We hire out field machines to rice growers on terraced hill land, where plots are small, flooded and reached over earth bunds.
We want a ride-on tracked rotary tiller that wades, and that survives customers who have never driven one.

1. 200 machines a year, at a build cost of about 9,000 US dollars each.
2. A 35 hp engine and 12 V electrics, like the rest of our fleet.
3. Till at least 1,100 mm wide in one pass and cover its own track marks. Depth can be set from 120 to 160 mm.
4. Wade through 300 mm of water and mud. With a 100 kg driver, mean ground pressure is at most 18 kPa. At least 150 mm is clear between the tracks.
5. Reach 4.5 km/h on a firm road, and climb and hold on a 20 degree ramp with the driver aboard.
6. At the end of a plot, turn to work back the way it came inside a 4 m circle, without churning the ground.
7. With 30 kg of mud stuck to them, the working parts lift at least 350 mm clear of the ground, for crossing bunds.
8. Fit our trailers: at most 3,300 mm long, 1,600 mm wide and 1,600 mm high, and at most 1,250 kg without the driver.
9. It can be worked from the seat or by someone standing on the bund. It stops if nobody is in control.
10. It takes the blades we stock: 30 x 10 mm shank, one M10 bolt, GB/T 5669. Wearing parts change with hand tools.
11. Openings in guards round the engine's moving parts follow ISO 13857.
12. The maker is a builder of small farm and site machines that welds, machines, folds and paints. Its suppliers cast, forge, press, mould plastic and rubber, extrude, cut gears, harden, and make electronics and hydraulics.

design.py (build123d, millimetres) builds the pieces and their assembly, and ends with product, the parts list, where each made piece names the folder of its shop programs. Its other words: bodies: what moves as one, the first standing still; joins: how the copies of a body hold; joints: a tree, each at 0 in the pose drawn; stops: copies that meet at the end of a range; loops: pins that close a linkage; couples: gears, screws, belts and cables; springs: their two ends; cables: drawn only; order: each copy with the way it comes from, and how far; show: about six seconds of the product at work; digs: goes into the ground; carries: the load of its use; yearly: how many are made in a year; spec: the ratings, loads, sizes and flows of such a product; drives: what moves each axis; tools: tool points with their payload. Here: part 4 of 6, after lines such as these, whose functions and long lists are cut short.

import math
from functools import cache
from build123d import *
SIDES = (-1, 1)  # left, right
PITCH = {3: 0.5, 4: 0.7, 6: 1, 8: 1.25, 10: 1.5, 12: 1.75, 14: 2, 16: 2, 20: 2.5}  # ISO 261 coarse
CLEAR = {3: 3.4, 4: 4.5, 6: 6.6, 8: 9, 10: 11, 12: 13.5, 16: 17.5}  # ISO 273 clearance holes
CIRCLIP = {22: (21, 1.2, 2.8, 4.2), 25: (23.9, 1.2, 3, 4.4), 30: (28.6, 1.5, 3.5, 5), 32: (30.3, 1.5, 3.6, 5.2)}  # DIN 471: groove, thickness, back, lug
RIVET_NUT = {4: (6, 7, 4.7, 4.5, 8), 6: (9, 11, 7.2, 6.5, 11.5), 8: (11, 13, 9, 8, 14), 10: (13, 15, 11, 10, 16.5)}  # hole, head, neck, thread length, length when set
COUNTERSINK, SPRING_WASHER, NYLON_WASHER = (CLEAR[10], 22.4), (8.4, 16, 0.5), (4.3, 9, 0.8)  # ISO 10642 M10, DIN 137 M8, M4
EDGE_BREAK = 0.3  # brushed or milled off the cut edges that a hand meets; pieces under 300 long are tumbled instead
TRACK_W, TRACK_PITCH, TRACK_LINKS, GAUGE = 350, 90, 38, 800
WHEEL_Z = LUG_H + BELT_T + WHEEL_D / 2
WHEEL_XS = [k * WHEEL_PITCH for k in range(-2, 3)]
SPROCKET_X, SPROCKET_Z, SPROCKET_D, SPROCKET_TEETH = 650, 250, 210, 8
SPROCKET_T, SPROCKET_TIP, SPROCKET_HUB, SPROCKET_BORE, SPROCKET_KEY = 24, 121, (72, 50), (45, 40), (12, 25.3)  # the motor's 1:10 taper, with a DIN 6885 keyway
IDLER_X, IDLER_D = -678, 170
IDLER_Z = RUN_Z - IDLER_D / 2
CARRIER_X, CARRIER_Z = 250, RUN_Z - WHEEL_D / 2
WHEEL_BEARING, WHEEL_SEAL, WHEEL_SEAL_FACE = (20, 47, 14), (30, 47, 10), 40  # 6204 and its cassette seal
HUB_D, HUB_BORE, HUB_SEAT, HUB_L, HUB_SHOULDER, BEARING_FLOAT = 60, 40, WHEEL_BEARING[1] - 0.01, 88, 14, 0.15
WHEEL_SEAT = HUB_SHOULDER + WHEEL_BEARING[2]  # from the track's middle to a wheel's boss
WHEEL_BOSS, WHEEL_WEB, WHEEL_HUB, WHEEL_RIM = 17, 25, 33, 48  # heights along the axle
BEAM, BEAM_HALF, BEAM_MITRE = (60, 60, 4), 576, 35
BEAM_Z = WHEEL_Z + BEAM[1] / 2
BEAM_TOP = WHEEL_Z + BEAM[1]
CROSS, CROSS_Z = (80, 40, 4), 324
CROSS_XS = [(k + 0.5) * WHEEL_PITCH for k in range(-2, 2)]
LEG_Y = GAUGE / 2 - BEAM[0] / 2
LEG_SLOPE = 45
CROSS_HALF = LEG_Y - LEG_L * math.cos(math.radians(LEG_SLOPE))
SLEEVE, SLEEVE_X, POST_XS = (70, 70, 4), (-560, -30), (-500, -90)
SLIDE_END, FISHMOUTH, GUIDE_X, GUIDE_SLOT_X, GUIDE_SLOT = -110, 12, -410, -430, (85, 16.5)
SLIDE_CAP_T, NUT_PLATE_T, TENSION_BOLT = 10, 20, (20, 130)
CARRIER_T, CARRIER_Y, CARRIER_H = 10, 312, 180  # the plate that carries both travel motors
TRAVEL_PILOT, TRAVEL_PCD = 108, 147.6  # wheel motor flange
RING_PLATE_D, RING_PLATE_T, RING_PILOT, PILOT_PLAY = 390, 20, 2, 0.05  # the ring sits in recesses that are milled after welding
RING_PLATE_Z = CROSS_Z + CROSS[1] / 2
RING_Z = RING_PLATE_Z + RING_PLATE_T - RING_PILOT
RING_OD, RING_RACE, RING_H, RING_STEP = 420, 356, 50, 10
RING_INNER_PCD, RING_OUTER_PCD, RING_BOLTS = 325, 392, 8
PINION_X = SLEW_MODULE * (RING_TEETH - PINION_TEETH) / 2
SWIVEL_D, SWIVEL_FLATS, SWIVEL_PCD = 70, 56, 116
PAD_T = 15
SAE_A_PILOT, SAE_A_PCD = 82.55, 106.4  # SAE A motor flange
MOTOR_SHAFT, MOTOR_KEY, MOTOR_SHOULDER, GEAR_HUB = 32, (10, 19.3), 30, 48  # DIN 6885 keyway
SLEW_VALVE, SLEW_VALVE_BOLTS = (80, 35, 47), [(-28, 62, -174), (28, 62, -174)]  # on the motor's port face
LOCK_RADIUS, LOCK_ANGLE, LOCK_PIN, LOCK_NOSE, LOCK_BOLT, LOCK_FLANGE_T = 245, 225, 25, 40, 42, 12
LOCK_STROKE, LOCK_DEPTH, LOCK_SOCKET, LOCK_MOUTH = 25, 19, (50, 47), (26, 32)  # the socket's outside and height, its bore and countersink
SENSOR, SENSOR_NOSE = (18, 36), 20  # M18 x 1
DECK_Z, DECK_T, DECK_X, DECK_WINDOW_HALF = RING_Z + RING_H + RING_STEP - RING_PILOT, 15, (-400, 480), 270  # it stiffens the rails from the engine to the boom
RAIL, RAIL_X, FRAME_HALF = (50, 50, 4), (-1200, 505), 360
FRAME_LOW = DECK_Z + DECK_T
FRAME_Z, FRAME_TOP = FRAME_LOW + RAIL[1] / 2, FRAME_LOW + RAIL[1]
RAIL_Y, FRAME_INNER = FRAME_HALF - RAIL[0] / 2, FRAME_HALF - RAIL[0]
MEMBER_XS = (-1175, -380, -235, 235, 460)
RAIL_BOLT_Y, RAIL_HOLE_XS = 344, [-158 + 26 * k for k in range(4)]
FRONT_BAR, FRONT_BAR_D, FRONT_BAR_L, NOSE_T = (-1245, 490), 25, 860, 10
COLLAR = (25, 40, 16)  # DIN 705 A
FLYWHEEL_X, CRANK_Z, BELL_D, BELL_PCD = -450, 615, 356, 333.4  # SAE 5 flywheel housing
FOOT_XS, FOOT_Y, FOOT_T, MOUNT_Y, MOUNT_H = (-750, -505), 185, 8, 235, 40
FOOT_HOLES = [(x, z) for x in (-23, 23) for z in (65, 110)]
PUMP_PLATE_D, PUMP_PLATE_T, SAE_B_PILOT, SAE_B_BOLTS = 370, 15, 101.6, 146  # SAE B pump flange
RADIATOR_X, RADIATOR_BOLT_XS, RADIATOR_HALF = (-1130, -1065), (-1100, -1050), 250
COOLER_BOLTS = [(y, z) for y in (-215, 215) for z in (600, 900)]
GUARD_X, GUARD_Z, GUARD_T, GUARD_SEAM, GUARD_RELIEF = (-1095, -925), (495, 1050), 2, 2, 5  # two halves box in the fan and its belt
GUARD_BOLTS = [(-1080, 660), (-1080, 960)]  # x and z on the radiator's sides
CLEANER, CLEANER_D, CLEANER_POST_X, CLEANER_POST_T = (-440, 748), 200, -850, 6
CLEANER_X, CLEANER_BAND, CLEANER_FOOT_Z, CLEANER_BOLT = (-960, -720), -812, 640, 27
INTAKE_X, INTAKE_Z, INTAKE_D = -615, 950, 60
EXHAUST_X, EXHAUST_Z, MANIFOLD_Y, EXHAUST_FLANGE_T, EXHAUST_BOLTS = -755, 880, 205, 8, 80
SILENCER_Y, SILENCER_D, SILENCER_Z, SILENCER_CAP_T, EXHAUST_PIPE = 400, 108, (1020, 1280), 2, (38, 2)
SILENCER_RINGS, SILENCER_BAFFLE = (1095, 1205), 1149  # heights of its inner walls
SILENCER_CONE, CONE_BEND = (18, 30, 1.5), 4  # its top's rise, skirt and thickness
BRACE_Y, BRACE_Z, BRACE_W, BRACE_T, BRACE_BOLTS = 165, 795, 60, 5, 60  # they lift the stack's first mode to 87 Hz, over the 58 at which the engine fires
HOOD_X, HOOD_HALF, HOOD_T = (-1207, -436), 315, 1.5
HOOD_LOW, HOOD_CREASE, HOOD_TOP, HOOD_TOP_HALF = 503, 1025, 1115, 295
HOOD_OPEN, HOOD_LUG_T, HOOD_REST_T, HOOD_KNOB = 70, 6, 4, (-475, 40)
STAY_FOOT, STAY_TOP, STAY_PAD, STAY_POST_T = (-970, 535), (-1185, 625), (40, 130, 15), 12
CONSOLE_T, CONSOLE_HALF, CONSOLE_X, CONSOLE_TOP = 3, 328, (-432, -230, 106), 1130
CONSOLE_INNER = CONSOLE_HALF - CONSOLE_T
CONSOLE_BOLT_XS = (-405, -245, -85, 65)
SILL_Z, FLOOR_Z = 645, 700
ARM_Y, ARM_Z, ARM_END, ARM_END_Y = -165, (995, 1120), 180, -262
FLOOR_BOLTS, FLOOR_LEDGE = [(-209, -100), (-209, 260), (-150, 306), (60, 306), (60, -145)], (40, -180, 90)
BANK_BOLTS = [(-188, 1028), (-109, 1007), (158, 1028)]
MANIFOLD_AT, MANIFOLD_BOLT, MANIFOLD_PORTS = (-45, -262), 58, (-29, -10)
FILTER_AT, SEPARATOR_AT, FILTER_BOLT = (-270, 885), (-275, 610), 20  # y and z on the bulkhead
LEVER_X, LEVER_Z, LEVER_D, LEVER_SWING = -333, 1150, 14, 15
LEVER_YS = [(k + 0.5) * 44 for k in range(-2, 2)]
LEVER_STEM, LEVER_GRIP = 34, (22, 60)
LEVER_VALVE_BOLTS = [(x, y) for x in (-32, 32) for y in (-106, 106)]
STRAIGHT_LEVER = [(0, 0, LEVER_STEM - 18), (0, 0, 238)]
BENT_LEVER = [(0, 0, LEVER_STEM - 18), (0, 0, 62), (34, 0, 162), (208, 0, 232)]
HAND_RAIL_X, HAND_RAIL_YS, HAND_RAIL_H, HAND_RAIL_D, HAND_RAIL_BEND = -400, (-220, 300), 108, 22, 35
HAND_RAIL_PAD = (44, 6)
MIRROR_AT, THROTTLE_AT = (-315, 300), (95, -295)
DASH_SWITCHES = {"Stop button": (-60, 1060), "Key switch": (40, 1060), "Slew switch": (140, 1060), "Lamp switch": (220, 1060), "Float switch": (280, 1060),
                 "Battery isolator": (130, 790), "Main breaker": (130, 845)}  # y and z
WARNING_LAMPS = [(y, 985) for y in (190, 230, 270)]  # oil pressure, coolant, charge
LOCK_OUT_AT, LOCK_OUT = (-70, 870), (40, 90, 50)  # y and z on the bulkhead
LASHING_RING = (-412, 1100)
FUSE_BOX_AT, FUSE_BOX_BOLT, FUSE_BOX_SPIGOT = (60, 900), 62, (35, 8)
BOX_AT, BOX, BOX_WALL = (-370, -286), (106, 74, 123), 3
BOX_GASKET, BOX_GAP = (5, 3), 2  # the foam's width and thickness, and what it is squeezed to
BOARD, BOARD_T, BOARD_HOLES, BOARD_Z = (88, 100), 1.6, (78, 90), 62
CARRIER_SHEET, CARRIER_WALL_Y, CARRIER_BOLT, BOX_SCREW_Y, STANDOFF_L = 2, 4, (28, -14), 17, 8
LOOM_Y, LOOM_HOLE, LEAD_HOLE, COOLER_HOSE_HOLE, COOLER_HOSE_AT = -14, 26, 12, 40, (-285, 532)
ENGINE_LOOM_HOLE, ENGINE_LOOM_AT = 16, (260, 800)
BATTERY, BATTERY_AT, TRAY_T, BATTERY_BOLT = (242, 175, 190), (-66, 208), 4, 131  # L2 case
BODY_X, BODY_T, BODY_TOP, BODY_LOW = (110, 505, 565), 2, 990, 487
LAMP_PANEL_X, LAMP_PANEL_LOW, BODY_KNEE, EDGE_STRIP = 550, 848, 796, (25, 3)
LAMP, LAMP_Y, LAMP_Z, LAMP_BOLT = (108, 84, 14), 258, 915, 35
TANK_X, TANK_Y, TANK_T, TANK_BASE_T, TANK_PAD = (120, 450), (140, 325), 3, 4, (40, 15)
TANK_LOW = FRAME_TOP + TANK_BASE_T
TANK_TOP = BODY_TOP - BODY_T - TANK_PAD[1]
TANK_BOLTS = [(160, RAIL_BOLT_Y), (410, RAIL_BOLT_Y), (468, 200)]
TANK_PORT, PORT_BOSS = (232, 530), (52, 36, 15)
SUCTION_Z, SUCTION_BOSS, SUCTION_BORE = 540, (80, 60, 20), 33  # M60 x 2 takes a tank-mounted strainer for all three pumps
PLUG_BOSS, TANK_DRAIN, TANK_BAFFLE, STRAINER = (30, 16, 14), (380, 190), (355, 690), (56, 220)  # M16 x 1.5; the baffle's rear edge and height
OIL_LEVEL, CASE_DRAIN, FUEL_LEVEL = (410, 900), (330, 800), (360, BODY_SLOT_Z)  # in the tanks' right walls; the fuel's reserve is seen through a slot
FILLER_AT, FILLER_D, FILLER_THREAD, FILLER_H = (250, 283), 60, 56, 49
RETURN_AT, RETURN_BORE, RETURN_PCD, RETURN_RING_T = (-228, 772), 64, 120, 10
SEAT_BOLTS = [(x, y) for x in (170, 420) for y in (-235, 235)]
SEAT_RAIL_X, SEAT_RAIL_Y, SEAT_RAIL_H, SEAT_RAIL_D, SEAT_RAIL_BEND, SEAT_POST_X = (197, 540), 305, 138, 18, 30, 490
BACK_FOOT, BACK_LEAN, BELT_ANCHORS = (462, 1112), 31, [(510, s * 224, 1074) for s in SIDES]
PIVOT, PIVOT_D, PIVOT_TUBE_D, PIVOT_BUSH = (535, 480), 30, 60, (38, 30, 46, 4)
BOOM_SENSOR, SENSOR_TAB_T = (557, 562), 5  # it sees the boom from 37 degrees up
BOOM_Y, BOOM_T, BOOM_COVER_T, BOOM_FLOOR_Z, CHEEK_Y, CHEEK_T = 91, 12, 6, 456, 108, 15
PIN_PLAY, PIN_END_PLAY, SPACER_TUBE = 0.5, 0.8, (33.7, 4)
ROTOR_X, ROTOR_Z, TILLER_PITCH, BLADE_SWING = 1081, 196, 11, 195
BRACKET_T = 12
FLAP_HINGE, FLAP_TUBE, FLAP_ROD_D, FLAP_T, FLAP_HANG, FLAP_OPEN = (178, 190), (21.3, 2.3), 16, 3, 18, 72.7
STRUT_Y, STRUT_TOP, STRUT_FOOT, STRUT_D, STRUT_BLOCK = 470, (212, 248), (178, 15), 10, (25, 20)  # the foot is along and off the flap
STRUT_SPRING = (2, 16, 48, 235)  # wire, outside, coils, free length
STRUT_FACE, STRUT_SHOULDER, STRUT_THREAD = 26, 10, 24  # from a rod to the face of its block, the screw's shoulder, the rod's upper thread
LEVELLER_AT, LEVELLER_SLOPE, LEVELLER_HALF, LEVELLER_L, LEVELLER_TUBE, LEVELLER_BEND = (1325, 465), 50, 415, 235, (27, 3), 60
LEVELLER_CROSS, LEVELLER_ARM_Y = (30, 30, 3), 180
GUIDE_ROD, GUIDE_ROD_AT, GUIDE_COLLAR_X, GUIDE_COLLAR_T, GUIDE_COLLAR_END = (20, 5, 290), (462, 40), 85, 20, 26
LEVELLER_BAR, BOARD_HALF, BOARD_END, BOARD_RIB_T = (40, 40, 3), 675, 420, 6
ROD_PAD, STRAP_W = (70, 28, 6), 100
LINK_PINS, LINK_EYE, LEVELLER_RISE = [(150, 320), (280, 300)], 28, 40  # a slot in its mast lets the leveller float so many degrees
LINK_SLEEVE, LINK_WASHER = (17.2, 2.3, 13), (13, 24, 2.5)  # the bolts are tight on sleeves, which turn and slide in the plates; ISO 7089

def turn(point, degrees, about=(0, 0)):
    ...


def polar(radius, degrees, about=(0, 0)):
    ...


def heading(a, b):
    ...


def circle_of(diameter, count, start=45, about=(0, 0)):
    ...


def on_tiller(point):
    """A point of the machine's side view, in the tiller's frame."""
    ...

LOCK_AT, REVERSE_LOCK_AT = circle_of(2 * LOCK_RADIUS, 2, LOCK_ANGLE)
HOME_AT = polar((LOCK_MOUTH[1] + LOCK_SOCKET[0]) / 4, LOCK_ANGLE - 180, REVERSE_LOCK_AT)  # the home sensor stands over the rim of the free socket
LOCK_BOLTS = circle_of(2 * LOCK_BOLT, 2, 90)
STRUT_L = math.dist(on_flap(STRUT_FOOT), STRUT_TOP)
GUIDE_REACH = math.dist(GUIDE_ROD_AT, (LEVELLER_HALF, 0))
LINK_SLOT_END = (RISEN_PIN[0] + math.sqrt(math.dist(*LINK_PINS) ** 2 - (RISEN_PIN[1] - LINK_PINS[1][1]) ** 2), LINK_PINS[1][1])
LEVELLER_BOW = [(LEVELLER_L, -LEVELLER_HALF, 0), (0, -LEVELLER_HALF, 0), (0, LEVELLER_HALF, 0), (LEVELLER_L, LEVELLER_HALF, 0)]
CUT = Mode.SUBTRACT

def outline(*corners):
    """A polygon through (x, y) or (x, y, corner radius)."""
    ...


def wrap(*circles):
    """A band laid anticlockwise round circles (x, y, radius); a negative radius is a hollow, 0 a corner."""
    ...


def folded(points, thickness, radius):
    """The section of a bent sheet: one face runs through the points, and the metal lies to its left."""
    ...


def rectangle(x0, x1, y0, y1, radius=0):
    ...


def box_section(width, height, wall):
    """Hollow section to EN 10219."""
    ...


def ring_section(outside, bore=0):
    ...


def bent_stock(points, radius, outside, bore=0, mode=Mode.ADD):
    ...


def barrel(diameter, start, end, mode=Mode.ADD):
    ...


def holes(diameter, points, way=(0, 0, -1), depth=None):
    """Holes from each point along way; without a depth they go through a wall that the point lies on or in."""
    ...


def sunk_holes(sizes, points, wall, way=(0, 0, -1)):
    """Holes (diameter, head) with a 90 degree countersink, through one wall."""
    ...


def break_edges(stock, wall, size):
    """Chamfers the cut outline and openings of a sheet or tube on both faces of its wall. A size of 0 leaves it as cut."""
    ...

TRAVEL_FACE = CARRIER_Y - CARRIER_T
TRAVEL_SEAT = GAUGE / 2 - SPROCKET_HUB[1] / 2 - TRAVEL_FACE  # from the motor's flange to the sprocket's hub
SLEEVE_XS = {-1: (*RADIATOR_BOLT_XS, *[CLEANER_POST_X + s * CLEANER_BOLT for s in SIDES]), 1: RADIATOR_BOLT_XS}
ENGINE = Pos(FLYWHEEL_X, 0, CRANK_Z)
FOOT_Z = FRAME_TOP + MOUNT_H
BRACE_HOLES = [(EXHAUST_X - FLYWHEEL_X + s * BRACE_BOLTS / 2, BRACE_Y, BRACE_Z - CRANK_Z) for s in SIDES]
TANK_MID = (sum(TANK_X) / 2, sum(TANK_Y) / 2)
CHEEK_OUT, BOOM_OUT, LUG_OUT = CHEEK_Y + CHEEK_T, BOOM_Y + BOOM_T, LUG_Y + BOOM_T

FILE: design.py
@cache
def make_flap_spring():
    wire, outside = STRUT_SPRING[:2]
    with BuildPart() as spring:
        extrude(ring_section(outside, outside - 2 * wire), STRUT_L - STRUT_BLOCK[1])
    return spring.part


# Leveller: x runs down its frame from the top tube, z off its back
def on_leveller(point):
    """A point of the tiller's side view, in the leveller's."""
    x, z = turn(point, TILLER_PITCH)
    return turn((x + ROTOR_X - LEVELLER_AT[0], z + ROTOR_Z - LEVELLER_AT[1]), LEVELLER_SLOPE)


@cache
def make_leveller_bow():
    with BuildPart() as bow:
        bent_stock(LEVELLER_BOW, LEVELLER_BEND, LEVELLER_TUBE[0], LEVELLER_TUBE[0] - 2 * LEVELLER_TUBE[1])
    return bow.part


@cache
def make_leveller_cross(edge=EDGE_BREAK):
    with BuildPart() as cross:
        extrude(box_section(*LEVELLER_CROSS), LEVELLER_HALF + 20, both=True)
        break_edges(cross, LEVELLER_CROSS[2], edge)
    return cross.part


@cache
def make_leveller_arm():  # x runs from the top tube to the leveller's hinge
    reach = math.hypot(*on_leveller(STRUT_TOP))
    with BuildPart() as arm:
        extrude(wrap((3, 19, 0), (3, -19, 0), (reach, 0, 16)), BRACKET_T / 2, both=True)
        holes(LEVELLER_TUBE[0], [(0, 0)])
        holes(8, [(reach, 0)])
    return arm.part


@cache
def make_leveller_mast():  # in the tiller's side view; the leveller hangs in the front end of the slot
    (x, z), (front, high), back = on_tiller(LEVELLER_AT), LINK_PINS[1], LINK_SLOT_END[0]
    with BuildPart() as mast:
        with BuildSketch():
            add(wrap((x - 19, z + 3, 0), (x + 19, z + 3, 0), (back, high, 22), (front, high, 22)))
            with Locations(((front + back) / 2, high)):
                SlotOverall(back - front + LINK_SLEEVE[0], LINK_SLEEVE[0] + PIN_PLAY, mode=CUT)
        extrude(amount=BRACKET_T / 2, both=True)
        holes(LEVELLER_TUBE[0], [(x, z)])
    return mast.part


@cache
def make_link_sleeve():
    outside, wall, long = LINK_SLEEVE
    with BuildPart() as sleeve:
        extrude(ring_section(outside, outside - 2 * wall), long)
    return sleeve.part


@cache
def make_top_link():
    long = math.dist(*LINK_PINS)
    with BuildPart() as link:
        barrel(16, (12, 0, 0), (long - 12, 0, 0))
        barrel(26, (38, 0, 0), (long - 38, 0, 0))
        for x in (0, long):
            barrel(36, (x, 0, -LINK_EYE / 2), (x, 0, LINK_EYE / 2))
            holes(12.2, [(x, 0, 0)])
    return link.part


@cache
def make_guide_collar():  # x runs from the frame's leg to the rod
    reach, end = GUIDE_REACH, GUIDE_REACH + GUIDE_COLLAR_END
    with BuildPart() as collar:
        extrude(outline((4, -28), (end, -28, 8), (end, 28, 8), (4, 28)), GUIDE_COLLAR_T / 2, both=True)
        holes(LEVELLER_TUBE[0], [(0, 0)])
        holes(GUIDE_ROD[0] + PIN_PLAY, [(reach, 0)])
        barrel(10, (reach, 0, 0), (end, 0, 0), CUT)
    return collar.part


@cache
def make_guide_rod():
    with BuildPart() as rod:
        barrel(GUIDE_ROD[0], (0, 0, GUIDE_ROD[1]), (0, 0, GUIDE_ROD[2] - ROD_PAD[2]))
    return rod.part


@cache
def make_rod_pad():  # spreads a rod's foot over the bar's wall
    long, wide, thick = ROD_PAD
    with BuildPart() as pad:
        extrude(rectangle(-long / 2, long / 2, -wide / 2, wide / 2, 4), thick)
    return pad.part


@cache
def make_leveller_bar(edge=EDGE_BREAK):
    with BuildPart() as bar:
        extrude(box_section(*LEVELLER_BAR), BOARD_HALF, both=True)
        sunk_holes(RIVET_NUT[8], [(0, LEVELLER_BAR[1] / 2, 0)], LEVELLER_BAR[2], (0, -1, 0))
        break_edges(bar, LEVELLER_BAR[2], edge)
    return bar.part


BOARD_SEAT = GUIDE_ROD_AT[1] - LEVELLER_BAR[1] / 2  # the board lies under its bar
STRAP_BOLT = (GUIDE_ROD[2] + LEVELLER_BAR[0] / 2, BOARD_SEAT + LEVELLER_BAR[1])


@cache
def make_leveller_board(edge=EDGE_BREAK):
    with BuildPart() as board:
        extrude(folded([polar(30, 35, (BOARD_END - 25, BOARD_SEAT)), (BOARD_END - 25, BOARD_SEAT), (GUIDE_ROD[2] + 8, BOARD_SEAT)], FLAP_T, 4), BOARD_HALF, both=True)
        break_edges(board, FLAP_T, edge)
    return board.part


@cache
def make_board_rib():
    start = GUIDE_ROD[2] + LEVELLER_BAR[0]
    with BuildPart() as rib:
        extrude(outline((start, BOARD_SEAT), (BOARD_END - 30, BOARD_SEAT), (BOARD_END - 30, BOARD_SEAT + 8), (start, BOARD_SEAT + 32)), BOARD_RIB_T / 2, both=True)
    return rib.part


@cache
def make_board_strap():  # props the middle of the bar on the cross tube
    x, z = STRAP_BOLT
    with BuildPart() as strap:
        extrude(folded([(LEVELLER_L + 12, LEVELLER_CROSS[1] / 2 + 0.5), (GUIDE_ROD[2] - 2, z), (x + 16, z)], FLAP_T, 4), STRAP_W / 2, both=True)
        holes(CLEAR[8], [(x, z, 0)], (0, 1, 0))
    return strap.part


# Where the copies stand, what they are, and which body carries them
AT, PIECES, BODIES, SIZE = {}, {}, {}, {}
HOME, SIDE, HALF_TURN = [Location()], Rot(90, 0, 0), Rot(0, 0, 180)
X, Y, Z = Vector(1, 0, 0), Vector(0, 1, 0), Vector(0, 0, 1)
HANDS = ("left", "right")
BLACK, YELLOW, ZINC, MUDDY = "#1c1c1e paint", "#f5c800 paint", "zinc steel", "#2a2624 paint"
S235, S355, DC01, C45, TOUGH_STEEL = "mild steel S235", "structural steel S355", "steel DC01", "steel C45", "alloy steel 42CrMo4"
GEAR_STEEL, IRON, PATCH = "case-hardening steel 16MnCr5", "ductile iron", "nylon patch"


def facing(point, way, x=None):
    return Plane(point, x_dir=x, z_dir=way).location


def upright(y, at=(0, 0)):
    """Stands a piece that is drawn in the side view at y."""
    return Pos(at[0], y, at[1]) * SIDE


def thread(size, points, way, length, pitch=None, male=False):
    return [{"male": male, "d": size, "pitch": pitch or PITCH[size], "from": list(Vector(*p)), "to": list(Vector(*p) + Vector(*way) * length)} for p in points]


def piece(body, name, places, **words):
    """Several bodies share the copies evenly, in their order."""
    AT[name], PIECES[name] = places, words
    bodies = [body] if isinstance(body, str) else body
    for k in range(len(places)):
        BODIES.setdefault(bodies[k * len(bodies) // len(places)], []).append(f"{name}-{k + 1}")


def made(body, name, places, finish=BLACK, material=S235, **words):
    piece(body, name, places, folder=name.lower().replace(" ", "_"), material=material, finish=finish, **words)


def bought(body, name, places, sold_as, grams, finish=BLACK, material="steel", **words):
    piece(body, name, places, bought=sold_as, grams=grams, finish=finish, material=material, **words)


def screws(body, name, size, length, places, standard="ISO4017", lock="thread lock"):
    """Without a lock of their own, they have a lock nut, a jam nut or a spring washer."""
    SIZE[name] = (size, length)
    piece(body, name, places, bought=f"{standard} M{size}x{length}" + (f" with {lock}" if lock else ""), finish=ZINC)


def rivet_nuts(name, size, wall, places, body="upper body"):
    SIZE[name] = (size, wall)
    threaded, long = RIVET_NUT[size][3:]
    bought(body, name, places, f"countersunk blind rivet nut M{size}, knurled, steel", round(size ** 2 / 12, 1), ZINC, set=True, threads=thread(size, [(0, 0, threaded - long)], -Z, threaded))


def nuts(body, name, size, places, style="lock"):
    SIZE[name] = (size, style)
    piece(body, name, places, bought=f"{dict(plain='ISO4032', thin='ISO4035', lock='ISO7040')[style]} M{size}", finish=ZINC)


def circlips(body, name, shaft, places):
    groove, thick = CIRCLIP[shaft][:2]
    bought(body, name, places, f"shaft circlip DIN 471 {shaft} x {thick}, groove {groove} x {thick + 0.1:.1f}", round(shaft / 10, 1), "blackened spring steel", "spring steel", flexible=True)


def collars(body, name, shaft, places):
    bought(body, f"{name} collar", places, "adjusting ring {} x {} x {}, DIN 705 A".format(*COLLAR), 93, "blackened steel", threads=thread(8, [(COLLAR[1] / 2, 0, COLLAR[2] / 2)], -X, 7.5))
    screws(body, f"{name} collar screw", 8, 10, [at * facing((shaft / 2 + 10, 0, COLLAR[2] / 2), X) for at in places], "ISO4026")


def seals(body, name, sizes, grams, places):
    bought(body, name, places, "cassette shaft seal for mud {} x {} x {}, nbr, four lips on its own hardened sleeve".format(*sizes), grams, "black rubber", "rubber NBR")


def nipples(body, name, places):
    bought(body, name, places, "straight cone-head grease nipple, M8 x 1", 4, ZINC, threads=thread(8, [(0, 0, 0)], -Z, 5.5, 1, True))


def taper_plugs(name, size, places):
    SIZE[name] = (size,)
    bought("boom", name, places, f"taper screw plug DIN906 M{size}x1, steel, hexagon socket {size // 2}", round(0.039 * size ** 2, 1), "blackened steel", threads=thread(size, [(0, 0, 0)], -Z, 8, 1, True))


def shoulder_screws(body, name, places):
    bought(body, name, places, "socket-head shoulder bolt, shoulder 10 x 10, M8 with thread lock", 20, "blackened steel", threads=thread(8, [(0, 0, -STRUT_SHOULDER)], -Z, 13, male=True))


def sensor(name, place):
    bought("upper body", name, [place], "inductive proximity sensor M18 x 1, 8 mm range, 12 V 0.01 A, NPN, IP67", 55, "chrome", "brass", threads=thread(SENSOR[0], [(0, 0, 0)], -Z, SENSOR_NOSE, 1, True))


# Undercarriage
TRACK_YS = [s * GAUGE / 2 for s in SIDES]
STATIONS = [(x, y, z) for y in TRACK_YS for x, z in [*[(x, WHEEL_Z) for x in WHEEL_XS], (CARRIER_X, CARRIER_Z), (IDLER_X, IDLER_Z)]]
WHEELS = [f"{hand} {wheel}" for hand in HANDS for wheel in [*[f"road wheel {k + 1}" for k in range(len(WHEEL_XS))], "carrier roller", "idler"]]
SPROCKETS = [f"{hand} sprocket" for hand in HANDS]
TRAVEL = [facing((SPROCKET_X, s * TRAVEL_FACE, SPROCKET_Z), Y * s, X) for s in SIDES]
RING_SPOTS, SWIVEL_SPOTS, MOTOR_SPOTS = circle_of(RING_OUTER_PCD, RING_BOLTS, 22.5), circle_of(SWIVEL_PCD, 4), circle_of(SAE_A_PCD, 4)


def on_axles(out, stations=STATIONS, way=1):
    return [facing((x, y + t * out, z), Y * t * way) for x, y, z in stations for t in SIDES]


made("undercarriage", "Ring plate", [Pos(0, 0, RING_PLATE_Z)], MUDDY)
made("undercarriage", "Lock socket", [Pos(*at, RING_PLATE_Z + RING_PLATE_T) for at in (LOCK_AT, REVERSE_LOCK_AT)], MUDDY, S355)
made("undercarriage", "Cross beam", [Pos(x, -CROSS_HALF, CROSS_Z) * Rot(0, 0, 90) for x in CROSS_XS], MUDDY)
made("undercarriage", "Leg", [Pos(x, s * LEG_Y, BEAM_Z) * Rot(0, 0, -90 * s) * Rot(0, -LEG_SLOPE, 0) for s in SIDES for x in CROSS_XS], MUDDY)
made("undercarriage", "Track beam", [Pos(-BEAM_HALF, y, BEAM_Z) for y in TRACK_YS], MUDDY)
made("undercarriage", "Motor carrier", [Pos(SPROCKET_X, 0, SPROCKET_Z)], MUDDY)
made("undercarriage", "Carrier cover", AT["Motor carrier"], MUDDY)
made("undercarriage", "Tensioner post", [Pos(x, y, BEAM_TOP) for y in TRACK_YS for x in POST_XS], MUDDY)
made("undercarriage", "Tensioner tube", [Pos(0, y, IDLER_Z) for y in TRACK_YS], MUDDY)
made("undercarriage", "Nut plate", [facing((SLEEVE_X[1], y, IDLER_Z), X, Y) for y in TRACK_YS], MUDDY)
made("undercarriage", "Carrier post", [Pos(CARRIER_X, y, BEAM_TOP) for y in TRACK_YS], MUDDY)
made("undercarriage", "Idler slide", [Pos(0, y, IDLER_Z) for y in TRACK_YS], MUDDY)
made("undercarriage", "Slide cap", [facing((SLIDE_END, y, IDLER_Z), X, Y) for y in TRACK_YS], MUDDY)
made("undercarriage", "Wheel hub", [facing(at, Y, X) * Rot(0, 0, {IDLER_X: 90, CARRIER_X: 0}.get(at[0], 20)) for at in STATIONS], MUDDY)  # each nipple points clear of the frame
nipples("undercarriage", "Wheel nipple", [at * facing((HUB_D / 2, 0, 0), X) for at in AT["Wheel hub"]])
made("undercarriage", "Guide spacer", [upright(y, (GUIDE_X, IDLER_Z)) for y in TRACK_YS], ZINC)
screws("undercarriage", "Guide bolt", 10, 90, [facing((GUIDE_X, s * (GAUGE + SLEEVE[0]) / 2, IDLER_Z), Y * s) for s in SIDES], lock=None)
nuts("undercarriage", "Guide nut", 10, [facing((GUIDE_X, s * (GAUGE - SLEEVE[0]) / 2, IDLER_Z), -Y * s) for s in SIDES])
screws("undercarriage", "Tension bolt", *TENSION_BOLT, [facing((SLIDE_END + SLIDE_CAP_T + TENSION_BOLT[1], y, IDLER_Z), X) for y in TRACK_YS], lock=None)
nuts("undercarriage", "Tension nut", TENSION_BOLT[0], [facing((SLEEVE_X[1] + NUT_PLATE_T, y, IDLER_Z), X) for y in TRACK_YS], "plain")
piece("undercarriage", "Wheel bearing outer ring", on_axles(HUB_SHOULDER), bought="BEARING 6204")
piece(WHEELS, "Wheel bearing inner ring", on_axles(HUB_SHOULDER), bought="BEARING 6204")
seals("undercarriage", "Wheel seal", WHEEL_SEAL, 38, on_axles(WHEEL_SEAL_FACE, way=-1))
made(WHEELS, "Wheel axle", [facing(at, Y) for at in STATIONS], ZINC, TOUGH_STEEL)
made([w for w in WHEELS if "idler" not in w], "Road wheel", on_axles(WHEEL_SEAT, [at for at in STATIONS if at[0] != IDLER_X]), MUDDY, IRON)
made([w for w in WHEELS if "idler" in w], "Idler wheel", on_axles(WHEEL_SEAT, [at for at in STATIONS if at[0] == IDLER_X]), MUDDY, IRON)
nuts(WHEELS, "Axle nut", 16, on_axles(WHEEL_SEAT + WHEEL_HUB))  # the wheels are bedded on liquid gasket
TRAVEL_MOTOR = "orbital hydraulic wheel motor, 250 cc, 470 N m, 1:10 taper shaft, with spring-applied brake"
bought("undercarriage", "Travel motor", TRAVEL, TRAVEL_MOTOR, 16500, MUDDY, "cast iron", threads=thread(12, circle_of(TRAVEL_PCD, 4), -Z, 18))
bought(SPROCKETS, "Travel shaft", TRAVEL, TRAVEL_MOTOR, 2300, "steel", threads=thread(30, [(0, 0, TRAVEL_SEAT + SPROCKET_HUB[1] - 2)], Z, 24, 2, True))
screws("undercarriage", "Travel motor bolt", 12, 25, [at * Pos(x, y, CARRIER_T) for at in TRAVEL for x, y in circle_of(TRAVEL_PCD, 4)])
made(SPROCKETS, "Sprocket", [at * Pos(0, 0, TRAVEL_SEAT + SPROCKET_HUB[1] / 2) for at in TRAVEL], MUDDY, IRON)
bought(SPROCKETS, "Sprocket nut", [at * Pos(0, 0, TRAVEL_SEAT + SPROCKET_HUB[1]) for at in TRAVEL], "slotted flange nut M30 x 2 with split pin", 190, ZINC, threads=thread(30, [(0, 0, 0)], Z, 20, 2))  # tightened to 500 N m
bought("undercarriage", "Track", [upright(y) for y in TRACK_YS], f"rubber track {TRACK_W} x {TRACK_PITCH} x {TRACK_LINKS}, steel cords and drive links", 50000, "#3a302b rubber", "rubber NR")

# Slewing gear
SLEW_RING, SWIVEL, SLEW_MOTOR = "four-point ball slewing ring 420, internal gear module 4, 72 teeth, sealed", "hydraulic rotary joint, 6 ways, 250 bar", "orbital hydraulic motor, 200 cc, 380 N m, SAE A, with spring-applied brake of 400 N m"
SLEW = facing((PINION_X, 0, FRAME_LOW + PAD_T), -Z, X)
bought("undercarriage", "Slew inner ring", [Pos(0, 0, RING_Z)], SLEW_RING, 13000, MUDDY, TOUGH_STEEL)
bought("upper body", "Slew outer ring", [Pos(0, 0, RING_Z)], SLEW_RING, 14500, BLACK, TOUGH_STEEL, threads=thread(12, [(x, y, RING_H + RING_STEP) for x, y in RING_SPOTS], -Z, 26))
screws("undercarriage", "Ring screw", 12, 50, [Pos(x, y, RING_Z + RING_H - 13) for x, y in circle_of(RING_INNER_PCD, RING_BOLTS, 22.5)], "ISO4762")
bought("undercarriage", "Swivel housing", [Pos(0, 0, RING_PLATE_Z)], SWIVEL, 3000, MUDDY, "cast iron")
bought("upper body", "Swivel spindle", [Pos(0, 0, RING_PLATE_Z)], SWIVEL, 4500, "steel")
screws("undercarriage", "Swivel bolt", 10, 25, [facing((x, y, RING_PLATE_Z - 12), -Z) for x, y in SWIVEL_SPOTS])
screws("upper body", "Deck bolt", 12, 35, [Pos(x, y, FRAME_LOW) for x, y in RING_SPOTS])
bought("upper body", "Slew motor", [SLEW], SLEW_MOTOR, 12500, BLACK, "cast iron", threads=thread(8, SLEW_VALVE_BOLTS, -Y, 18))
bought("slew pinion", "Slew shaft", [SLEW], SLEW_MOTOR, 1100, "steel")
made("slew pinion", "Slew pinion", [SLEW * Pos(0, 0, MOTOR_SHOULDER + GEAR_HUB / 2)], "steel", GEAR_STEEL)
circlips("slew pinion", "Pinion circlip", MOTOR_SHAFT, [SLEW * Pos(0, 0, MOTOR_SHOULDER + GEAR_HUB + 0.05)])
screws("upper body", "Slew motor bolt", 12, 30, [SLEW * facing((x, y, -16), -Z) for x, y in MOTOR_SPOTS])
bought("upper body", "Slew valve", [SLEW], "motor-mounted valve with two 6 l/min flow regulators, two crossover reliefs of 150 bar and a brake shuttle", 1100, ZINC)
screws("upper body", "Slew valve bolt", 8, 50, [SLEW * facing((x, y + SLEW_VALVE[1], z), Y) for x, y, z in SLEW_VALVE_BOLTS])
LOCK, SLEW_LOCK = Pos(*LOCK_AT, FRAME_LOW), f"locking cylinder 44/{LOCK_PIN} x {LOCK_STROKE}, hardened pin, sprung out, drawn in by 20 bar, with position switch"
bought("upper body", "Slew lock", [LOCK], SLEW_LOCK, 950)
bought("slew lock", "Lock pin", [LOCK], SLEW_LOCK, 320, "chrome", "steel, hard chromed")
screws("upper body", "Lock bolt", 10, 25, [LOCK * Pos(x, y, LOCK_FLANGE_T) for x, y in LOCK_BOLTS])
sensor("Home sensor", Pos(*HOME_AT, FRAME_LOW))

# Upper frame
NOSE_YS = [s * y for s in SIDES for y in (FRAME_HALF - NOSE_T / 2, FRAME_INNER + NOSE_T / 2)]
made("upper body", "Deck", [Pos(0, 0, DECK_Z)])
made("upper body", "Left rail", [Pos(0, -RAIL_Y, FRAME_Z)], BLACK, S355)
made("upper body", "Right rail", [Pos(0, RAIL_Y, FRAME_Z)], BLACK, S355)
made("upper body", "Rail sleeve", [upright(s * RAIL_Y, (x, FRAME_Z)) for s in SIDES for x in SLEEVE_XS[s]])
made("upper body", "Cross member", [Pos(x, 0, FRAME_Z) for x in MEMBER_XS[:-1]], BLACK, S355)
made("upper body", "Rear member", [Pos(MEMBER_XS[-1], 0, FRAME_Z)], BLACK, S355)
made("upper body", "Engine bearer", [Pos(0, s * MOUNT_Y, FRAME_Z) for s in SIDES])
made("upper body", "Motor pad", [Pos(PINION_X, 0, FRAME_LOW)])
made("upper body", "Nose plate", [upright(y) for y in NOSE_YS])
made("upper body", "Lift cheek", [upright(s * (CHEEK_Y + CHEEK_T / 2)) for s in SIDES], BLACK, S355)
made("upper body", "Pivot boss", [upright(-CHEEK_OUT, PIVOT)], BLACK, S355)
made("upper body", "Sensor tab", [upright(CHEEK_OUT + SENSOR_TAB_T)])
sensor("Boom sensor", facing((BOOM_SENSOR[0], CHEEK_OUT + SENSOR_TAB_T, BOOM_SENSOR[1]), Y))
made("upper body", "Battery tray", [Pos(*BATTERY_AT, FRAME_TOP)])
made("upper body", "Battery block", [Pos(BATTERY_AT[0] + s * BATTERY_BOLT, BATTERY_AT[1], FRAME_TOP + TRAY_T) for s in SIDES])
rivet_nuts("Frame rivet nut", 8, RAIL[2], [Pos(x, s * y, FRAME_TOP) for s in SIDES for x, y in [*[(x, RAIL_BOLT_Y) for x in CONSOLE_BOLT_XS], *TANK_BOLTS]])
made("upper body", "Front bar", [upright(0, FRONT_BAR)])
collars("upper body", "Bar", FRONT_BAR_D, [facing((FRONT_BAR[0], s * FRAME_HALF, FRONT_BAR[1]), Y * s, -Z) for s in SIDES])

# Engine, pumps and cooling
DIESEL = "three-cylinder diesel engine, 25.7 kW at 2300 rpm, water-cooled, 12 V starter and 40 A alternator"
PUMP = "tandem piston pump 2 x 14 cc with charge pump, pilot, 12 V and anti-stall control, and gear pumps 30 and 8 cc, SAE B, 250 bar"
CRANK = facing((FLYWHEEL_X, 0, CRANK_Z), X, Y)
FEET = [Pos(x, s * FOOT_Y, FOOT_Z) * Rot(0, 0, 90 - 90 * s) for s in SIDES for x in FOOT_XS]
FLANGE = facing((EXHAUST_X, MANIFOLD_Y, EXHAUST_Z), Y, X)

bought("upper body", "Engine", [ENGINE], DIESEL, 128000, "#242528 paint", "cast iron", threads=[
    *thread(10, [(0, y, z) for y, z in circle_of(BELL_PCD, 8, 22.5)], -X, 22),
    *thread(8, [(EXHAUST_X - FLYWHEEL_X + s * EXHAUST_BOLTS / 2, MANIFOLD_Y, EXHAUST_Z - CRANK_Z) for s in SIDES] + BRACE_HOLES, -Y, 16),
    *[t for s in SIDES for t in thread(10, [(foot + x - FLYWHEEL_X, s * FOOT_Y, FOOT_Z + z - CRANK_Z) for foot in FOOT_XS for x, z in FOOT_HOLES], -Y * s, 22)]])
bought("crankshaft", "Crankshaft", [CRANK], DIESEL, 32000, "steel", threads=thread(10, [(x, y, -45) for x, y in circle_of(170, 4)], -Z, 20))
bought("crankshaft", "Coupling", [CRANK], "flywheel coupling with an SAE B splined hub, 200 N m", 2600, "blackened steel")
screws("crankshaft", "Coupling bolt", 10, 25, [CRANK * Pos(x, y, -35) for x, y in circle_of(170, 4)])
made("upper body", "Pump plate", [CRANK])
screws("upper body", "Pump plate bolt", 10, 30, [CRANK * Pos(x, y, PUMP_PLATE_T) for x, y in circle_of(BELL_PCD, 8, 22.5)])
bought("upper body", "Pump", [CRANK * Pos(0, 0, PUMP_PLATE_T)], PUMP, 24000, "#242528 paint", "cast iron")
bought("crankshaft", "Pump shaft", [CRANK * Pos(0, 0, PUMP_PLATE_T)], PUMP, 900, "steel")
screws("upper body", "Pump bolt", 12, 30, [CRANK * Pos(x, y, PUMP_PLATE_T + 14) for x, y in circle_of(SAE_B_BOLTS, 2, 0)])
made("upper body", "Engine foot", FEET)
screws("upper body", "Foot bolt", 10, 25, [at * facing((x, FOOT_T, z), Y) for at in FEET for x, z in FOOT_HOLES])
bought("upper body", "Engine mount", [Pos(x, s * MOUNT_Y, FRAME_TOP) for s in SIDES for x in FOOT_XS], "rubber-metal mount 50 x 40, M10 stud and M10 bush", 190, "black rubber", "steel and rubber",
       threads=thread(10, [(0, 0, 0)], -Z, 20, male=True) + thread(10, [(0, 0, MOUNT_H)], -Z, 14))
rivet_nuts("Mount rivet nut", 10, RAIL[2], AT["Engine mount"])
screws("upper body", "Mount bolt", 10, 20, [at * Pos(0, MOUNT_Y - FOOT_Y, FOOT_T) for at in FEET])
bought("upper body", "Radiator", HOME, "engine radiator 500 x 550 with cowl and brackets", 11000, BLACK, "aluminium",
       threads=[*thread(6, [(RADIATOR_X[0], y, z) for y, z in COOLER_BOLTS], X, 14), *[t for s in SIDES for t in thread(10, [(x, s * FRAME_INNER, FRAME_Z) for x in RADIATOR_BOLT_XS], -Y * s, 16)],
                *[t for s in SIDES for t in thread(6, [(x, s * RADIATOR_HALF, z) for x, z in GUARD_BOLTS], -Y * s, 14)]])
screws("upper body", "Radiator bolt", 10, 65, [facing((x, s * FRAME_HALF, FRAME_Z), Y * s) for s in SIDES for x in RADIATOR_BOLT_XS])
bought("upper body", "Oil cooler", HOME, "hydraulic oil cooler 390 x 350, 8 kW at 40 K", 4500, BLACK, "aluminium")
screws("upper body", "Cooler bolt", 6, 16, [facing((RADIATOR_X[0] - 4, y, z), -X) for y, z in COOLER_BOLTS])
made("upper body", "Left fan guard", HOME, BLACK, DC01)
made("upper body", "Right fan guard", HOME, BLACK, DC01)
screws("upper body", "Guard bolt", 6, 12, [facing((x, s * (RADIATOR_HALF + GUARD_T), z), Y * s) for s in SIDES for x, z in GUARD_BOLTS])
made("upper body", "Cleaner post", [Pos(CLEANER_POST_X, 0, 0)])
made("upper body", "Post rib", [Plane.YZ.offset(CLEANER_POST_X).location])
screws("upper body", "Post bolt", 10, 70, [facing((CLEANER_POST_X + s * CLEANER_BOLT, -FRAME_HALF - CLEANER_POST_T, FRAME_Z), -Y) for s in SIDES], lock=None)
nuts("upper body", "Post nut", 10, [facing((CLEANER_POST_X + s * CLEANER_BOLT, -FRAME_INNER, FRAME_Z), Y) for s in SIDES])
bought("upper body", "Air cleaner", [Pos(0, *CLEANER)], "dry air cleaner 200 with pre-cleaner and band", 2800, "black plastic", "PP",
       threads=thread(8, [(CLEANER_POST_X + s * CLEANER_BOLT, 0, CLEANER_FOOT_Z - CLEANER[1]) for s in SIDES], Z, 14))
screws("upper body", "Cleaner bolt", 8, 16, [facing((CLEANER_POST_X + s * CLEANER_BOLT, CLEANER[0], CLEANER_FOOT_Z - CLEANER_POST_T), -Z) for s in SIDES])
bought("upper body", "Intake hose", HOME, "moulded intake hose, 50 bore", 520, "#2e2a28 rubber", "rubber EPDM")
bought("upper body", "Hose clip", [facing((INTAKE_X, -188, INTAKE_Z), -Y, Z), facing((CLEANER_X[1] + 38, *CLEANER), -X, -Y)], "worm-drive hose clip 50 to 70", 25, "stainless steel", "stainless steel 304")
for name, at, sold_as, grams, finish in (("Fuel filter", FILTER_AT, "diesel filter with head and hand primer", 750, "aluminium"), ("Water separator", SEPARATOR_AT, "diesel water separator with bowl", 300, "#b9bfe0 plastic")):
    bought("upper body", name, [Pos(CONSOLE_X[0], *at)], sold_as, grams, finish, "aluminium", threads=thread(6, [(0, s * FILTER_BOLT, 0) for s in SIDES], -X, 12))
screws("upper body", "Filter bolt", 6, 12, [facing((CONSOLE_X[0] + CONSOLE_T, y + s * FILTER_BOLT, z), X) for y, z in (FILTER_AT, SEPARATOR_AT) for s in SIDES])
HOT_GREY = "#4a4a4c paint"  # silicone paint, for 600 C
made("upper body", "Exhaust flange", [FLANGE], HOT_GREY)
made("upper body", "Exhaust elbow", [Pos(EXHAUST_X, 0, 0)], HOT_GREY)
made("upper body", "Silencer can", [Pos(EXHAUST_X, SILENCER_Y, SILENCER_Z[0])], HOT_GREY)
for name, heights in (("Silencer cap", [SILENCER_Z[0] - SILENCER_CAP_T]), ("Silencer ring", SILENCER_RINGS), ("Silencer baffle", [SILENCER_BAFFLE])):
    made("upper body", name, [Pos(EXHAUST_X, SILENCER_Y, z) for z in heights], HOT_GREY, DC01)
made("upper body", "Silencer cone", [facing((EXHAUST_X, SILENCER_Y, SILENCER_Z[1] + SILENCER_CONE[0] + 2), -Z)], HOT_GREY, DC01)
made("upper body", "Brace foot", [facing((EXHAUST_X, BRACE_Y, BRACE_Z), Y, X)], HOT_GREY)
made("upper body", "Silencer brace", [Plane.YZ.offset(EXHAUST_X + s * (SILENCER_D + BRACE_T) / 2).location for s in SIDES], HOT_GREY)
made("upper body", "Tail pipe", [Pos(EXHAUST_X, SILENCER_Y, SILENCER_Z[1])], HOT_GREY)
piece("upper body", "Exhaust washer", [at * Pos(s * apart / 2, 0, EXHAUST_FLANGE_T) for at, apart in ((FLANGE, EXHAUST_BOLTS), (AT["Brace foot"][0], BRACE_BOLTS)) for s in SIDES], bought="DIN137 M8")
screws("upper body", "Exhaust bolt", 8, 20, [at * Pos(0, 0, SPRING_WASHER[2]) for at in AT["Exhaust washer"]], lock=None)

# Hood
made("hood", "Hood", HOME, YELLOW, DC01)
made("hood", "Grille", [Plane.YZ.offset(HOOD_X[0]).location], YELLOW, DC01)
made("hood", "Hood lug", [upright(s * (FRAME_INNER - 1 - HOOD_LUG_T / 2)) for s in SIDES], YELLOW)
STAY, STAY_Y = "telescopic hood stay, 2 kN, damped both ways, latches when fully out", HOOD_HALF - HOOD_T - STAY_PAD[2]
made("hood", "Stay pad", [upright(HOOD_HALF - HOOD_T)], YELLOW)
made("upper body", "Stay post", [upright(FRAME_INNER)])
for name, grams in (("Stay tube", 210), ("Stay rod", 100)):
    bought(name.lower(), name, [upright(STAY_Y - 5.25, STAY_FOOT) * Rot(0, 0, heading(STAY_FOOT, STAY_TOP))], STAY, grams, ZINC)
shoulder_screws(["upper body", "hood"], "Stay screw", [facing((x, y - STRUT_SHOULDER, z), -Y) for (x, z), y in ((STAY_FOOT, FRAME_INNER - STAY_POST_T), (STAY_TOP, STAY_Y))])
made("upper body", "Hood rest", [Pos(0, HOOD_KNOB[1], 0)])
rivet_nuts("Knob rivet nut", 8, HOOD_REST_T, [Pos(*HOOD_KNOB, HOOD_TOP - HOOD_T)])
bought("hood knob", "Hood knob", [Pos(*HOOD_KNOB, HOOD_TOP)], "star knob 40, M8x16 stud, DIN 6336", 25, "black plastic", "PA6", threads=thread(8, [(0, 0, 0)], -Z, 16, male=True))

# Console
LEVER_NAMES = ["rotor lever", "left travel lever", "right travel lever", "lift lever"]
LEVERS = [Pos(LEVER_X, y, LEVER_Z) for y in LEVER_YS]
LEVER_PATHS = [STRAIGHT_LEVER, BENT_LEVER, BENT_LEVER, STRAIGHT_LEVER]
LEVER_VALVE = "four-lever pilot valve, three spring-centred and one with a detent, with neutral switches, 35 bar"
BOX_FLOOR = Pos(*BOX_AT, CONSOLE_TOP)
BOARD_SPOTS = [(s * BOARD_HOLES[0] / 2, t * BOARD_HOLES[1] / 2) for s in SIDES for t in SIDES]
BOARD_FACE = BOX_FLOOR * upright(CARRIER_WALL_Y + CARRIER_SHEET - STANDOFF_L, (0, BOARD_Z))
PANEL_SPOTS = [*[facing((CONSOLE_X[1], y, z), X, Y) for y, z in DASH_SWITCHES.values()], Pos(*THROTTLE_AT, ARM_Z[1])]
FUSES = facing((CONSOLE_X[1], *FUSE_BOX_AT), X, Y)
for name in ("Left console side", "Right console side", "Bulkhead", "Dash", "Arm wall", "Arm cover", "Floor ledge", "Floor"):
    made("upper body", name, HOME)
screws("upper body", "Console bolt", 8, 20, [Pos(x, s * RAIL_BOLT_Y, FRAME_TOP + CONSOLE_T) for s in SIDES for x in CONSOLE_BOLT_XS])
screws("upper body", "Floor bolt", 6, 16, [Pos(x, y, FLOOR_Z) for x, y in FLOOR_BOLTS], lock=PATCH)
rivet_nuts("Console rivet nut", 6, CONSOLE_T, [
    *[Pos(x, y, FLOOR_Z - CONSOLE_T) for x, y in FLOOR_BOLTS], *[FUSES * Pos(s * FUSE_BOX_BOLT, 0, 0) for s in SIDES],
    *[Pos(LEVER_X + x, y, CONSOLE_TOP) for x, y in LEVER_VALVE_BOLTS], *[BOX_FLOOR * Pos(s * CARRIER_BOLT[0], CARRIER_BOLT[1], 0) for s in SIDES]])
bought("upper body", "Hose grommet", [facing((CONSOLE_X[0], *COOLER_HOSE_AT), -X)], f"open grommet for a {COOLER_HOSE_HOLE} mm hole", 5, "black rubber", "rubber NBR")
bought("upper body", "Lever valve", [Pos(LEVER_X, 0, LEVER_Z)], LEVER_VALVE, 5500, "#55565a paint", "cast iron")
bought(LEVER_NAMES, "Lever socket", LEVERS, LEVER_VALVE, 130, ZINC, threads=thread(LEVER_D, [(0, 0, LEVER_STEM)], -Z, 22))
screws("upper body", "Valve bolt", 6, 20, [Pos(LEVER_X + x, y, CONSOLE_TOP + 8) for x, y in LEVER_VALVE_BOLTS])
made(LEVER_NAMES[::3], "Straight lever", LEVERS[::3], ZINC)
made(LEVER_NAMES[1:3], "Travel lever", LEVERS[1:3], ZINC)
nuts(LEVER_NAMES, "Lever nut", LEVER_D, [at * Pos(0, 0, LEVER_STEM) for at in LEVERS], "thin")
bought(LEVER_NAMES, "Lever grip", [at * facing(path[-1], Vector(*path[-1]) - Vector(*path[-2])) for at, path in zip(LEVERS, LEVER_PATHS)], f"push-on lever grip for {LEVER_D} mm rod", 12, "black rubber", "rubber")
made("upper body", "Hand rail", [Pos(HAND_RAIL_X, 0, CONSOLE_TOP)])
made("upper body", "Hand rail pad", [facing((HAND_RAIL_X, y, CONSOLE_TOP - CONSOLE_T), -Z, X) for y in HAND_RAIL_YS])
screws("upper body", "Hand rail bolt", 10, 25, [at * Pos(0, 0, HAND_RAIL_PAD[1]) for at in AT["Hand rail pad"]])
bought("upper body", "Mirror", [Pos(*MIRROR_AT, CONSOLE_TOP)], "rear-view mirror on a stem, M10 stud", 320, "chrome", "ABS", threads=thread(10, [(0, 0, 0)], -Z, 16, male=True))
nuts("upper body", "Mirror nut", 10, [facing((*MIRROR_AT, CONSOLE_TOP - CONSOLE_T), -Z)])
bought("upper body", "Valve bank", HOME, "three-section directional valve, pilot and 12 V operated, five coils of 1.5 A, reliefs 210, 160 and 120 bar, 80 l/min", 9500, BLACK, "cast iron",
       threads=thread(8, [(x, -CONSOLE_INNER, z) for x, z in BANK_BOLTS], Y, 15))
screws("upper body", "Bank bolt", 8, 16, [facing((x, -CONSOLE_HALF, z), -Y) for x, z in BANK_BOLTS])
bought("upper body", "Manifold", [Pos(*MANIFOLD_AT, SILL_Z)], "manifold with two load-holding cartridges, a flow limiter and a float valve with a 12 V coil of 1.5 A", 2900, "#cfc3ad paint", "aluminium",
       threads=thread(6, circle_of(2 * MANIFOLD_BOLT, 2, 0), Z, 16))
screws("upper body", "Manifold bolt", 6, 16, [facing((MANIFOLD_AT[0] + s * MANIFOLD_BOLT, MANIFOLD_AT[1], SILL_Z - CONSOLE_T), -Z) for s in SIDES])
bought("upper body", "Safety valve", [Pos(CONSOLE_X[0] + CONSOLE_T, *LOCK_OUT_AT)], "block of two 3/2 solenoid valves, vented when off, 35 bar, 12 V coils of 1.5 A", 1100, "aluminium", "aluminium",
       threads=thread(6, [(0, s * FILTER_BOLT, 0) for s in SIDES], X, 12))
screws("upper body", "Safety valve bolt", 6, 12, [AT["Safety valve"][0] * facing((-CONSOLE_T, s * FILTER_BOLT, 0), -X) for s in SIDES])
bought("upper body", "Engine grommet", [facing((CONSOLE_X[0], *ENGINE_LOOM_AT), -X)], f"open grommet for a {ENGINE_LOOM_HOLE} mm hole", 1, "black rubber", "rubber NBR")
bought("upper body", "Lashing ring", [facing((LASHING_RING[0], -CONSOLE_HALF, LASHING_RING[1]), -Y, X)], "ring on an M8 stud, 34 outside", 35, "blackened steel", threads=thread(8, [(0, 0, 0)], -Z, 15, male=True))
nuts("upper body", "Ring nut", 8, [AT["Lashing ring"][0] * facing((0, 0, -CONSOLE_T), -Z)])
for at, (name, sold_as, grams, finish) in zip(PANEL_SPOTS, (
        ("Stop button", "stop button 22 mm, 40 mm head, twist release, 2 NC, 10 A, IP65", 70, "#c81e1e plastic"), ("Key switch", "ignition key switch 22 mm, 12 V 30 A, IP65", 90, "chrome"),
        ("Slew switch", "selector switch 22 mm, sprung to the middle, 10 A, IP65", 60, "black plastic"), ("Lamp switch", "selector switch 22 mm, on and off, 10 A, IP65", 60, "black plastic"),
        ("Float switch", "selector switch 22 mm, on and off, 10 A, IP65", 60, "black plastic"), ("Battery isolator", "battery isolator switch 22 mm, 12 V 250 A", 120, "#c81e1e plastic"),
        ("Main breaker", "thermal circuit breaker 22 mm, 12 V 60 A, push to reset, IP65", 60, "black plastic"), ("Throttle", "push-pull throttle control 22 mm, locking", 150, "black plastic"))):
    bought("upper body", name, [at], sold_as, grams, finish, "PA6", threads=thread(22, [(0, 0, 0)], -Z, 14, 1.5, True))
bought("upper body", "Warning lamp", [facing((CONSOLE_X[1], y, z), X, Y) for y, z in WARNING_LAMPS], "LED indicator 22 mm with buzzer, red, 12 V 0.03 A, IP65", 25, "#c81e1e plastic", "PA6",
       threads=thread(22, [(0, 0, 0)], -Z, 14, 1.5, True))
bought("upper body", "Panel nut", [at * facing((0, 0, -CONSOLE_T), -Z) for at in PANEL_SPOTS + AT["Warning lamp"]], "panel nut M22 x 1.5", 14, ZINC, threads=thread(22, [(0, 0, 0)], Z, 6, 1.5))
bought("upper body", "Fuse box", [FUSES], "fuse and relay box 12 V, six fuses 5 to 50 A, with run, glow and starter relays, IP65", 320, "black plastic", "PA6")
screws("upper body", "Fuse box bolt", 6, 16, [FUSES * Pos(s * FUSE_BOX_BOLT, 0, 4) for s in SIDES], lock=PATCH)
made("upper body", "Board carrier", [BOX_FLOOR], ZINC, DC01)
screws("upper body", "Carrier bolt", 6, 16, [BOX_FLOOR * Pos(s * CARRIER_BOLT[0], CARRIER_BOLT[1], CARRIER_SHEET) for s in SIDES])
piece("upper body", "Standoff", [BOARD_FACE * Pos(x, y, -STANDOFF_L) for x, y in BOARD_SPOTS], bought=f"STANDOFF M3x{STANDOFF_L}")
bought("upper body", "Loom grommet", [BOX_FLOOR * Pos(0, LOOM_Y, CARRIER_SHEET)], f"open grommet for a {LOOM_HOLE} mm hole", 3, "black rubber", "rubber EPDM")
made("upper body", "Controller board", [BOARD_FACE], "green", "FR4")
screws("upper body", "Board screw", 3, 6, [BOARD_FACE * Pos(x, y, BOARD_T) for x, y in BOARD_SPOTS], "ISO7045", PATCH)
bought("upper body", "Receiver", [BOX_FLOOR * Pos(0, CARRIER_WALL_Y + CARRIER_SHEET, BOARD_Z)], "2.4 GHz remote control receiver, 5 V 0.05 A, serial output", 18, "black plastic", "ABS")
bought("upper body", "Box gasket", [BOX_FLOOR], "self-adhesive closed-cell EPDM foam tape {} x {}".format(*BOX_GASKET), 1, "black rubber", "foam")
made("upper body", "Control box", [BOX_FLOOR * Pos(0, 0, BOX_GAP)], "black plastic", "ASA")
piece("upper body", "Box washer", [BOX_FLOOR * Pos(s * CARRIER_BOLT[0], BOX_SCREW_Y, BOX_GAP + BOX[2]) for s in SIDES], bought="NYLON M4")
rivet_nuts("Carrier rivet nut", 4, CARRIER_SHEET, [at * Pos(0, 0, -BOX_WALL) for at in AT["Box washer"]])
screws("upper body", "Box screw", 4, 12, [at * Pos(0, 0, NYLON_WASHER[2]) for at in AT["Box washer"]], "ISO7045", PATCH)
BATTERY_FLOOR = Pos(*BATTERY_AT, FRAME_TOP + TRAY_T)
bought("upper body", "Battery", [BATTERY_FLOOR], "lead-acid starter battery 12 V 60 Ah, L2 case", 15000, "black plastic", "PP")
made("upper body", "Battery clamp", [BATTERY_FLOOR * Pos(0, 0, BATTERY[2])], ZINC)
screws("upper body", "Battery bolt", 8, 200, [BATTERY_FLOOR * Pos(s * BATTERY_BOLT, 0, BATTERY[2] + TRAY_T) for s in SIDES], lock=PATCH)

# Rear body, tanks and seat
TANKS = [Pos(TANK_MID[0], s * TANK_MID[1], TANK_LOW) for s in SIDES]  # oil on the left, diesel on the right
LAMPS = [facing((LAMP_PANEL_X, s * LAMP_Y, LAMP_Z), X, Y) for s in SIDES]
RETURN = facing((TANK_X[1] + RETURN_RING_T, *RETURN_AT), X, Y)
SEAT, RETURN_FILTER = "tractor seat on slides, with seat switch", "self-closing tank-side return filter, 100 l/min, with seal, bypass and gauge"
made("upper body", "Tank base", [Pos(0, 0, TANK_LOW - TANK_BASE_T / 2) * Rot(90 - 90 * s, 0, 0) for s in SIDES])
made("upper body", "Oil tank front", [TANKS[0] * HALF_TURN])
made("upper body", "Tank front", [TANKS[1] * HALF_TURN])
made("upper body", "Oil tank back", TANKS[:1])
made("upper body", "Fuel tank back", TANKS[1:])
made("upper body", "Tank lid", [Pos(0, 0, TANK_TOP - TANK_T / 2) * Rot(90 - 90 * s, 0, 0) for s in SIDES])
made("upper body", "Tank pad", [Pos(x, y, TANK_TOP) for x, y in sorted(SEAT_BOLTS, key=lambda at: at[1])])
made("upper body", "Filler neck", [Pos(FILLER_AT[0], s * FILLER_AT[1], TANK_TOP) for s in SIDES], threads=thread(FILLER_THREAD, [(0, 0, FILLER_H)], -Z, 18, 2, True))
made("upper body", "Suction boss", [facing((TANK_X[0], -TANK_MID[1], SUCTION_Z), -X, -Y)])
made("upper body", "Port boss", [facing((TANK_X[0], TANK_MID[1], TANK_PORT[1]), -X, -Y)])
for name, boss, (_, size, long), sold_as, grams in (("Suction fitting", "Suction boss", SUCTION_BOSS, "tank-mounted suction strainer M60 x 2, 100 l/min, with seal and an end for a 38 bore hose", 950),
                                                    ("Fuel cock", "Port boss", PORT_BOSS, "fuel cock on an M36 x 2 plug, with seal", 280)):
    bought("upper body", name, [AT[boss][0] * Pos(0, 0, long) * HALF_TURN], sold_as, grams, ZINC, threads=thread(size, [(0, 0, 0)], -Z, long - 1, 2, True))
made("upper body", "Filter ring", [RETURN * Pos(0, 0, -RETURN_RING_T)])
made("upper body", "Tank baffle", [Pos(0, -TANK_MID[1], TANK_BAFFLE[1])], "steel")
DRAINS = [facing((TANK_DRAIN[0], s * TANK_DRAIN[1], FRAME_TOP), -Z) for s in SIDES]
WALL_PORTS = [facing((x, y, z), Y) for (x, z), y in ((CASE_DRAIN, -TANK_Y[0]), (OIL_LEVEL, -TANK_Y[0]), (FUEL_LEVEL, TANK_Y[1]))]
made("upper body", "Plug boss", DRAINS + WALL_PORTS)
for name, ports, sold_as, grams in (("Tank plug", DRAINS, "hexagon screw plug M16 x 1.5 with magnet and seal", 30), ("Sight glass", WALL_PORTS[1:], "level sight plug M16 x 1.5 with seal", 22),
                                    ("Drain fitting", WALL_PORTS[:1], "hose end M16 x 1.5 for a 10 bore hose, with seal", 70)):
    bought("upper body", name, [at * Pos(0, 0, PLUG_BOSS[2]) for at in ports], sold_as, grams, ZINC, threads=thread(PLUG_BOSS[1], [(0, 0, 0)], -Z, 12, 1.5, True))
screws("upper body", "Tank bolt", 8, 20, [Pos(x, s * y, TANK_LOW) for s in SIDES for x, y in TANK_BOLTS])
bought("upper body", "Filler cap", [at * Pos(0, 0, FILLER_H) for at in AT["Filler neck"]], f"vented filler cap M{FILLER_THREAD} x 2 with gasket", 110, ZINC, threads=thread(FILLER_THREAD, [(0, 0, 0)], -Z, 17, 2))
bought("upper body", "Return filter", [RETURN], RETURN_FILTER, 2200, "aluminium", "aluminium")
bought("upper body", "Filter cap", [RETURN], RETURN_FILTER, 300, "#d8261c paint", "aluminium")
screws("upper body", "Return bolt", 6, 16, [RETURN * Pos(x, y, 10) for x, y in circle_of(RETURN_PCD, 4)])
made("upper body", "Rear body", HOME, YELLOW, DC01)
bought("upper body", "Lead grommet", [Pos(SEAT_BOLTS[2][0], 0, BODY_TOP)], f"open grommet for a {LEAD_HOLE} mm hole", 1, "black rubber", "rubber EPDM")
made("upper body", "Lamp panel", HOME, YELLOW, DC01)
made("upper body", "Edge strip", [upright(s * (FRAME_HALF - BODY_T - EDGE_STRIP[1] / 2)) for s in SIDES], YELLOW)
bought("upper body", "Lamp", LAMPS, "LED work lamp 12 V 18 W, surface mounted, IP67", 230, "#e8e8ec plastic", "aluminium", threads=thread(6, circle_of(2 * LAMP_BOLT, 2, 0), Z, 11))
screws("upper body", "Lamp bolt", 6, 12, [at * facing((s * LAMP_BOLT, 0, -BODY_T), -Z) for at in LAMPS for s in SIDES])
made("upper body", "Seat rail", [Pos(0, 0, BODY_TOP)])
made("upper body", "Rail post", [Pos(SEAT_POST_X, s * SEAT_RAIL_Y, BODY_TOP) for s in SIDES])
screws("upper body", "Seat rail bolt", 8, 16, [facing((x, s * SEAT_RAIL_Y, BODY_TOP - BODY_T), -Z) for s in SIDES for x in (SEAT_RAIL_X[0], SEAT_POST_X)])
bought("upper body", "Seat frame", HOME, SEAT, 5200, threads=[t for s, at in zip(SIDES, BELT_ANCHORS) for t in thread(10, [at], -Y * s, 12)])
bought("upper body", "Seat cushion", HOME, SEAT, 2000, "#6a6b72 plastic", "PVC")
bought("upper body", "Seat back", HOME, SEAT, 1200, "#6a6b72 plastic", "PVC")
bought("upper body", "Seat shell", HOME, SEAT, 1100, "#26262a plastic", "PP")
bought("upper body", "Seat belt", HOME, "two-point lap belt, tongue half with its anchor plate", 250, "black fabric", "fabric")
bought("upper body", "Belt buckle", HOME, "two-point lap belt, buckle half with its anchor plate", 280, "black fabric", "fabric")
screws("upper body", "Belt bolt", 10, 16, [facing(Vector(at) + Y * 6 * s, Y * s) for s, at in zip(SIDES, BELT_ANCHORS)])
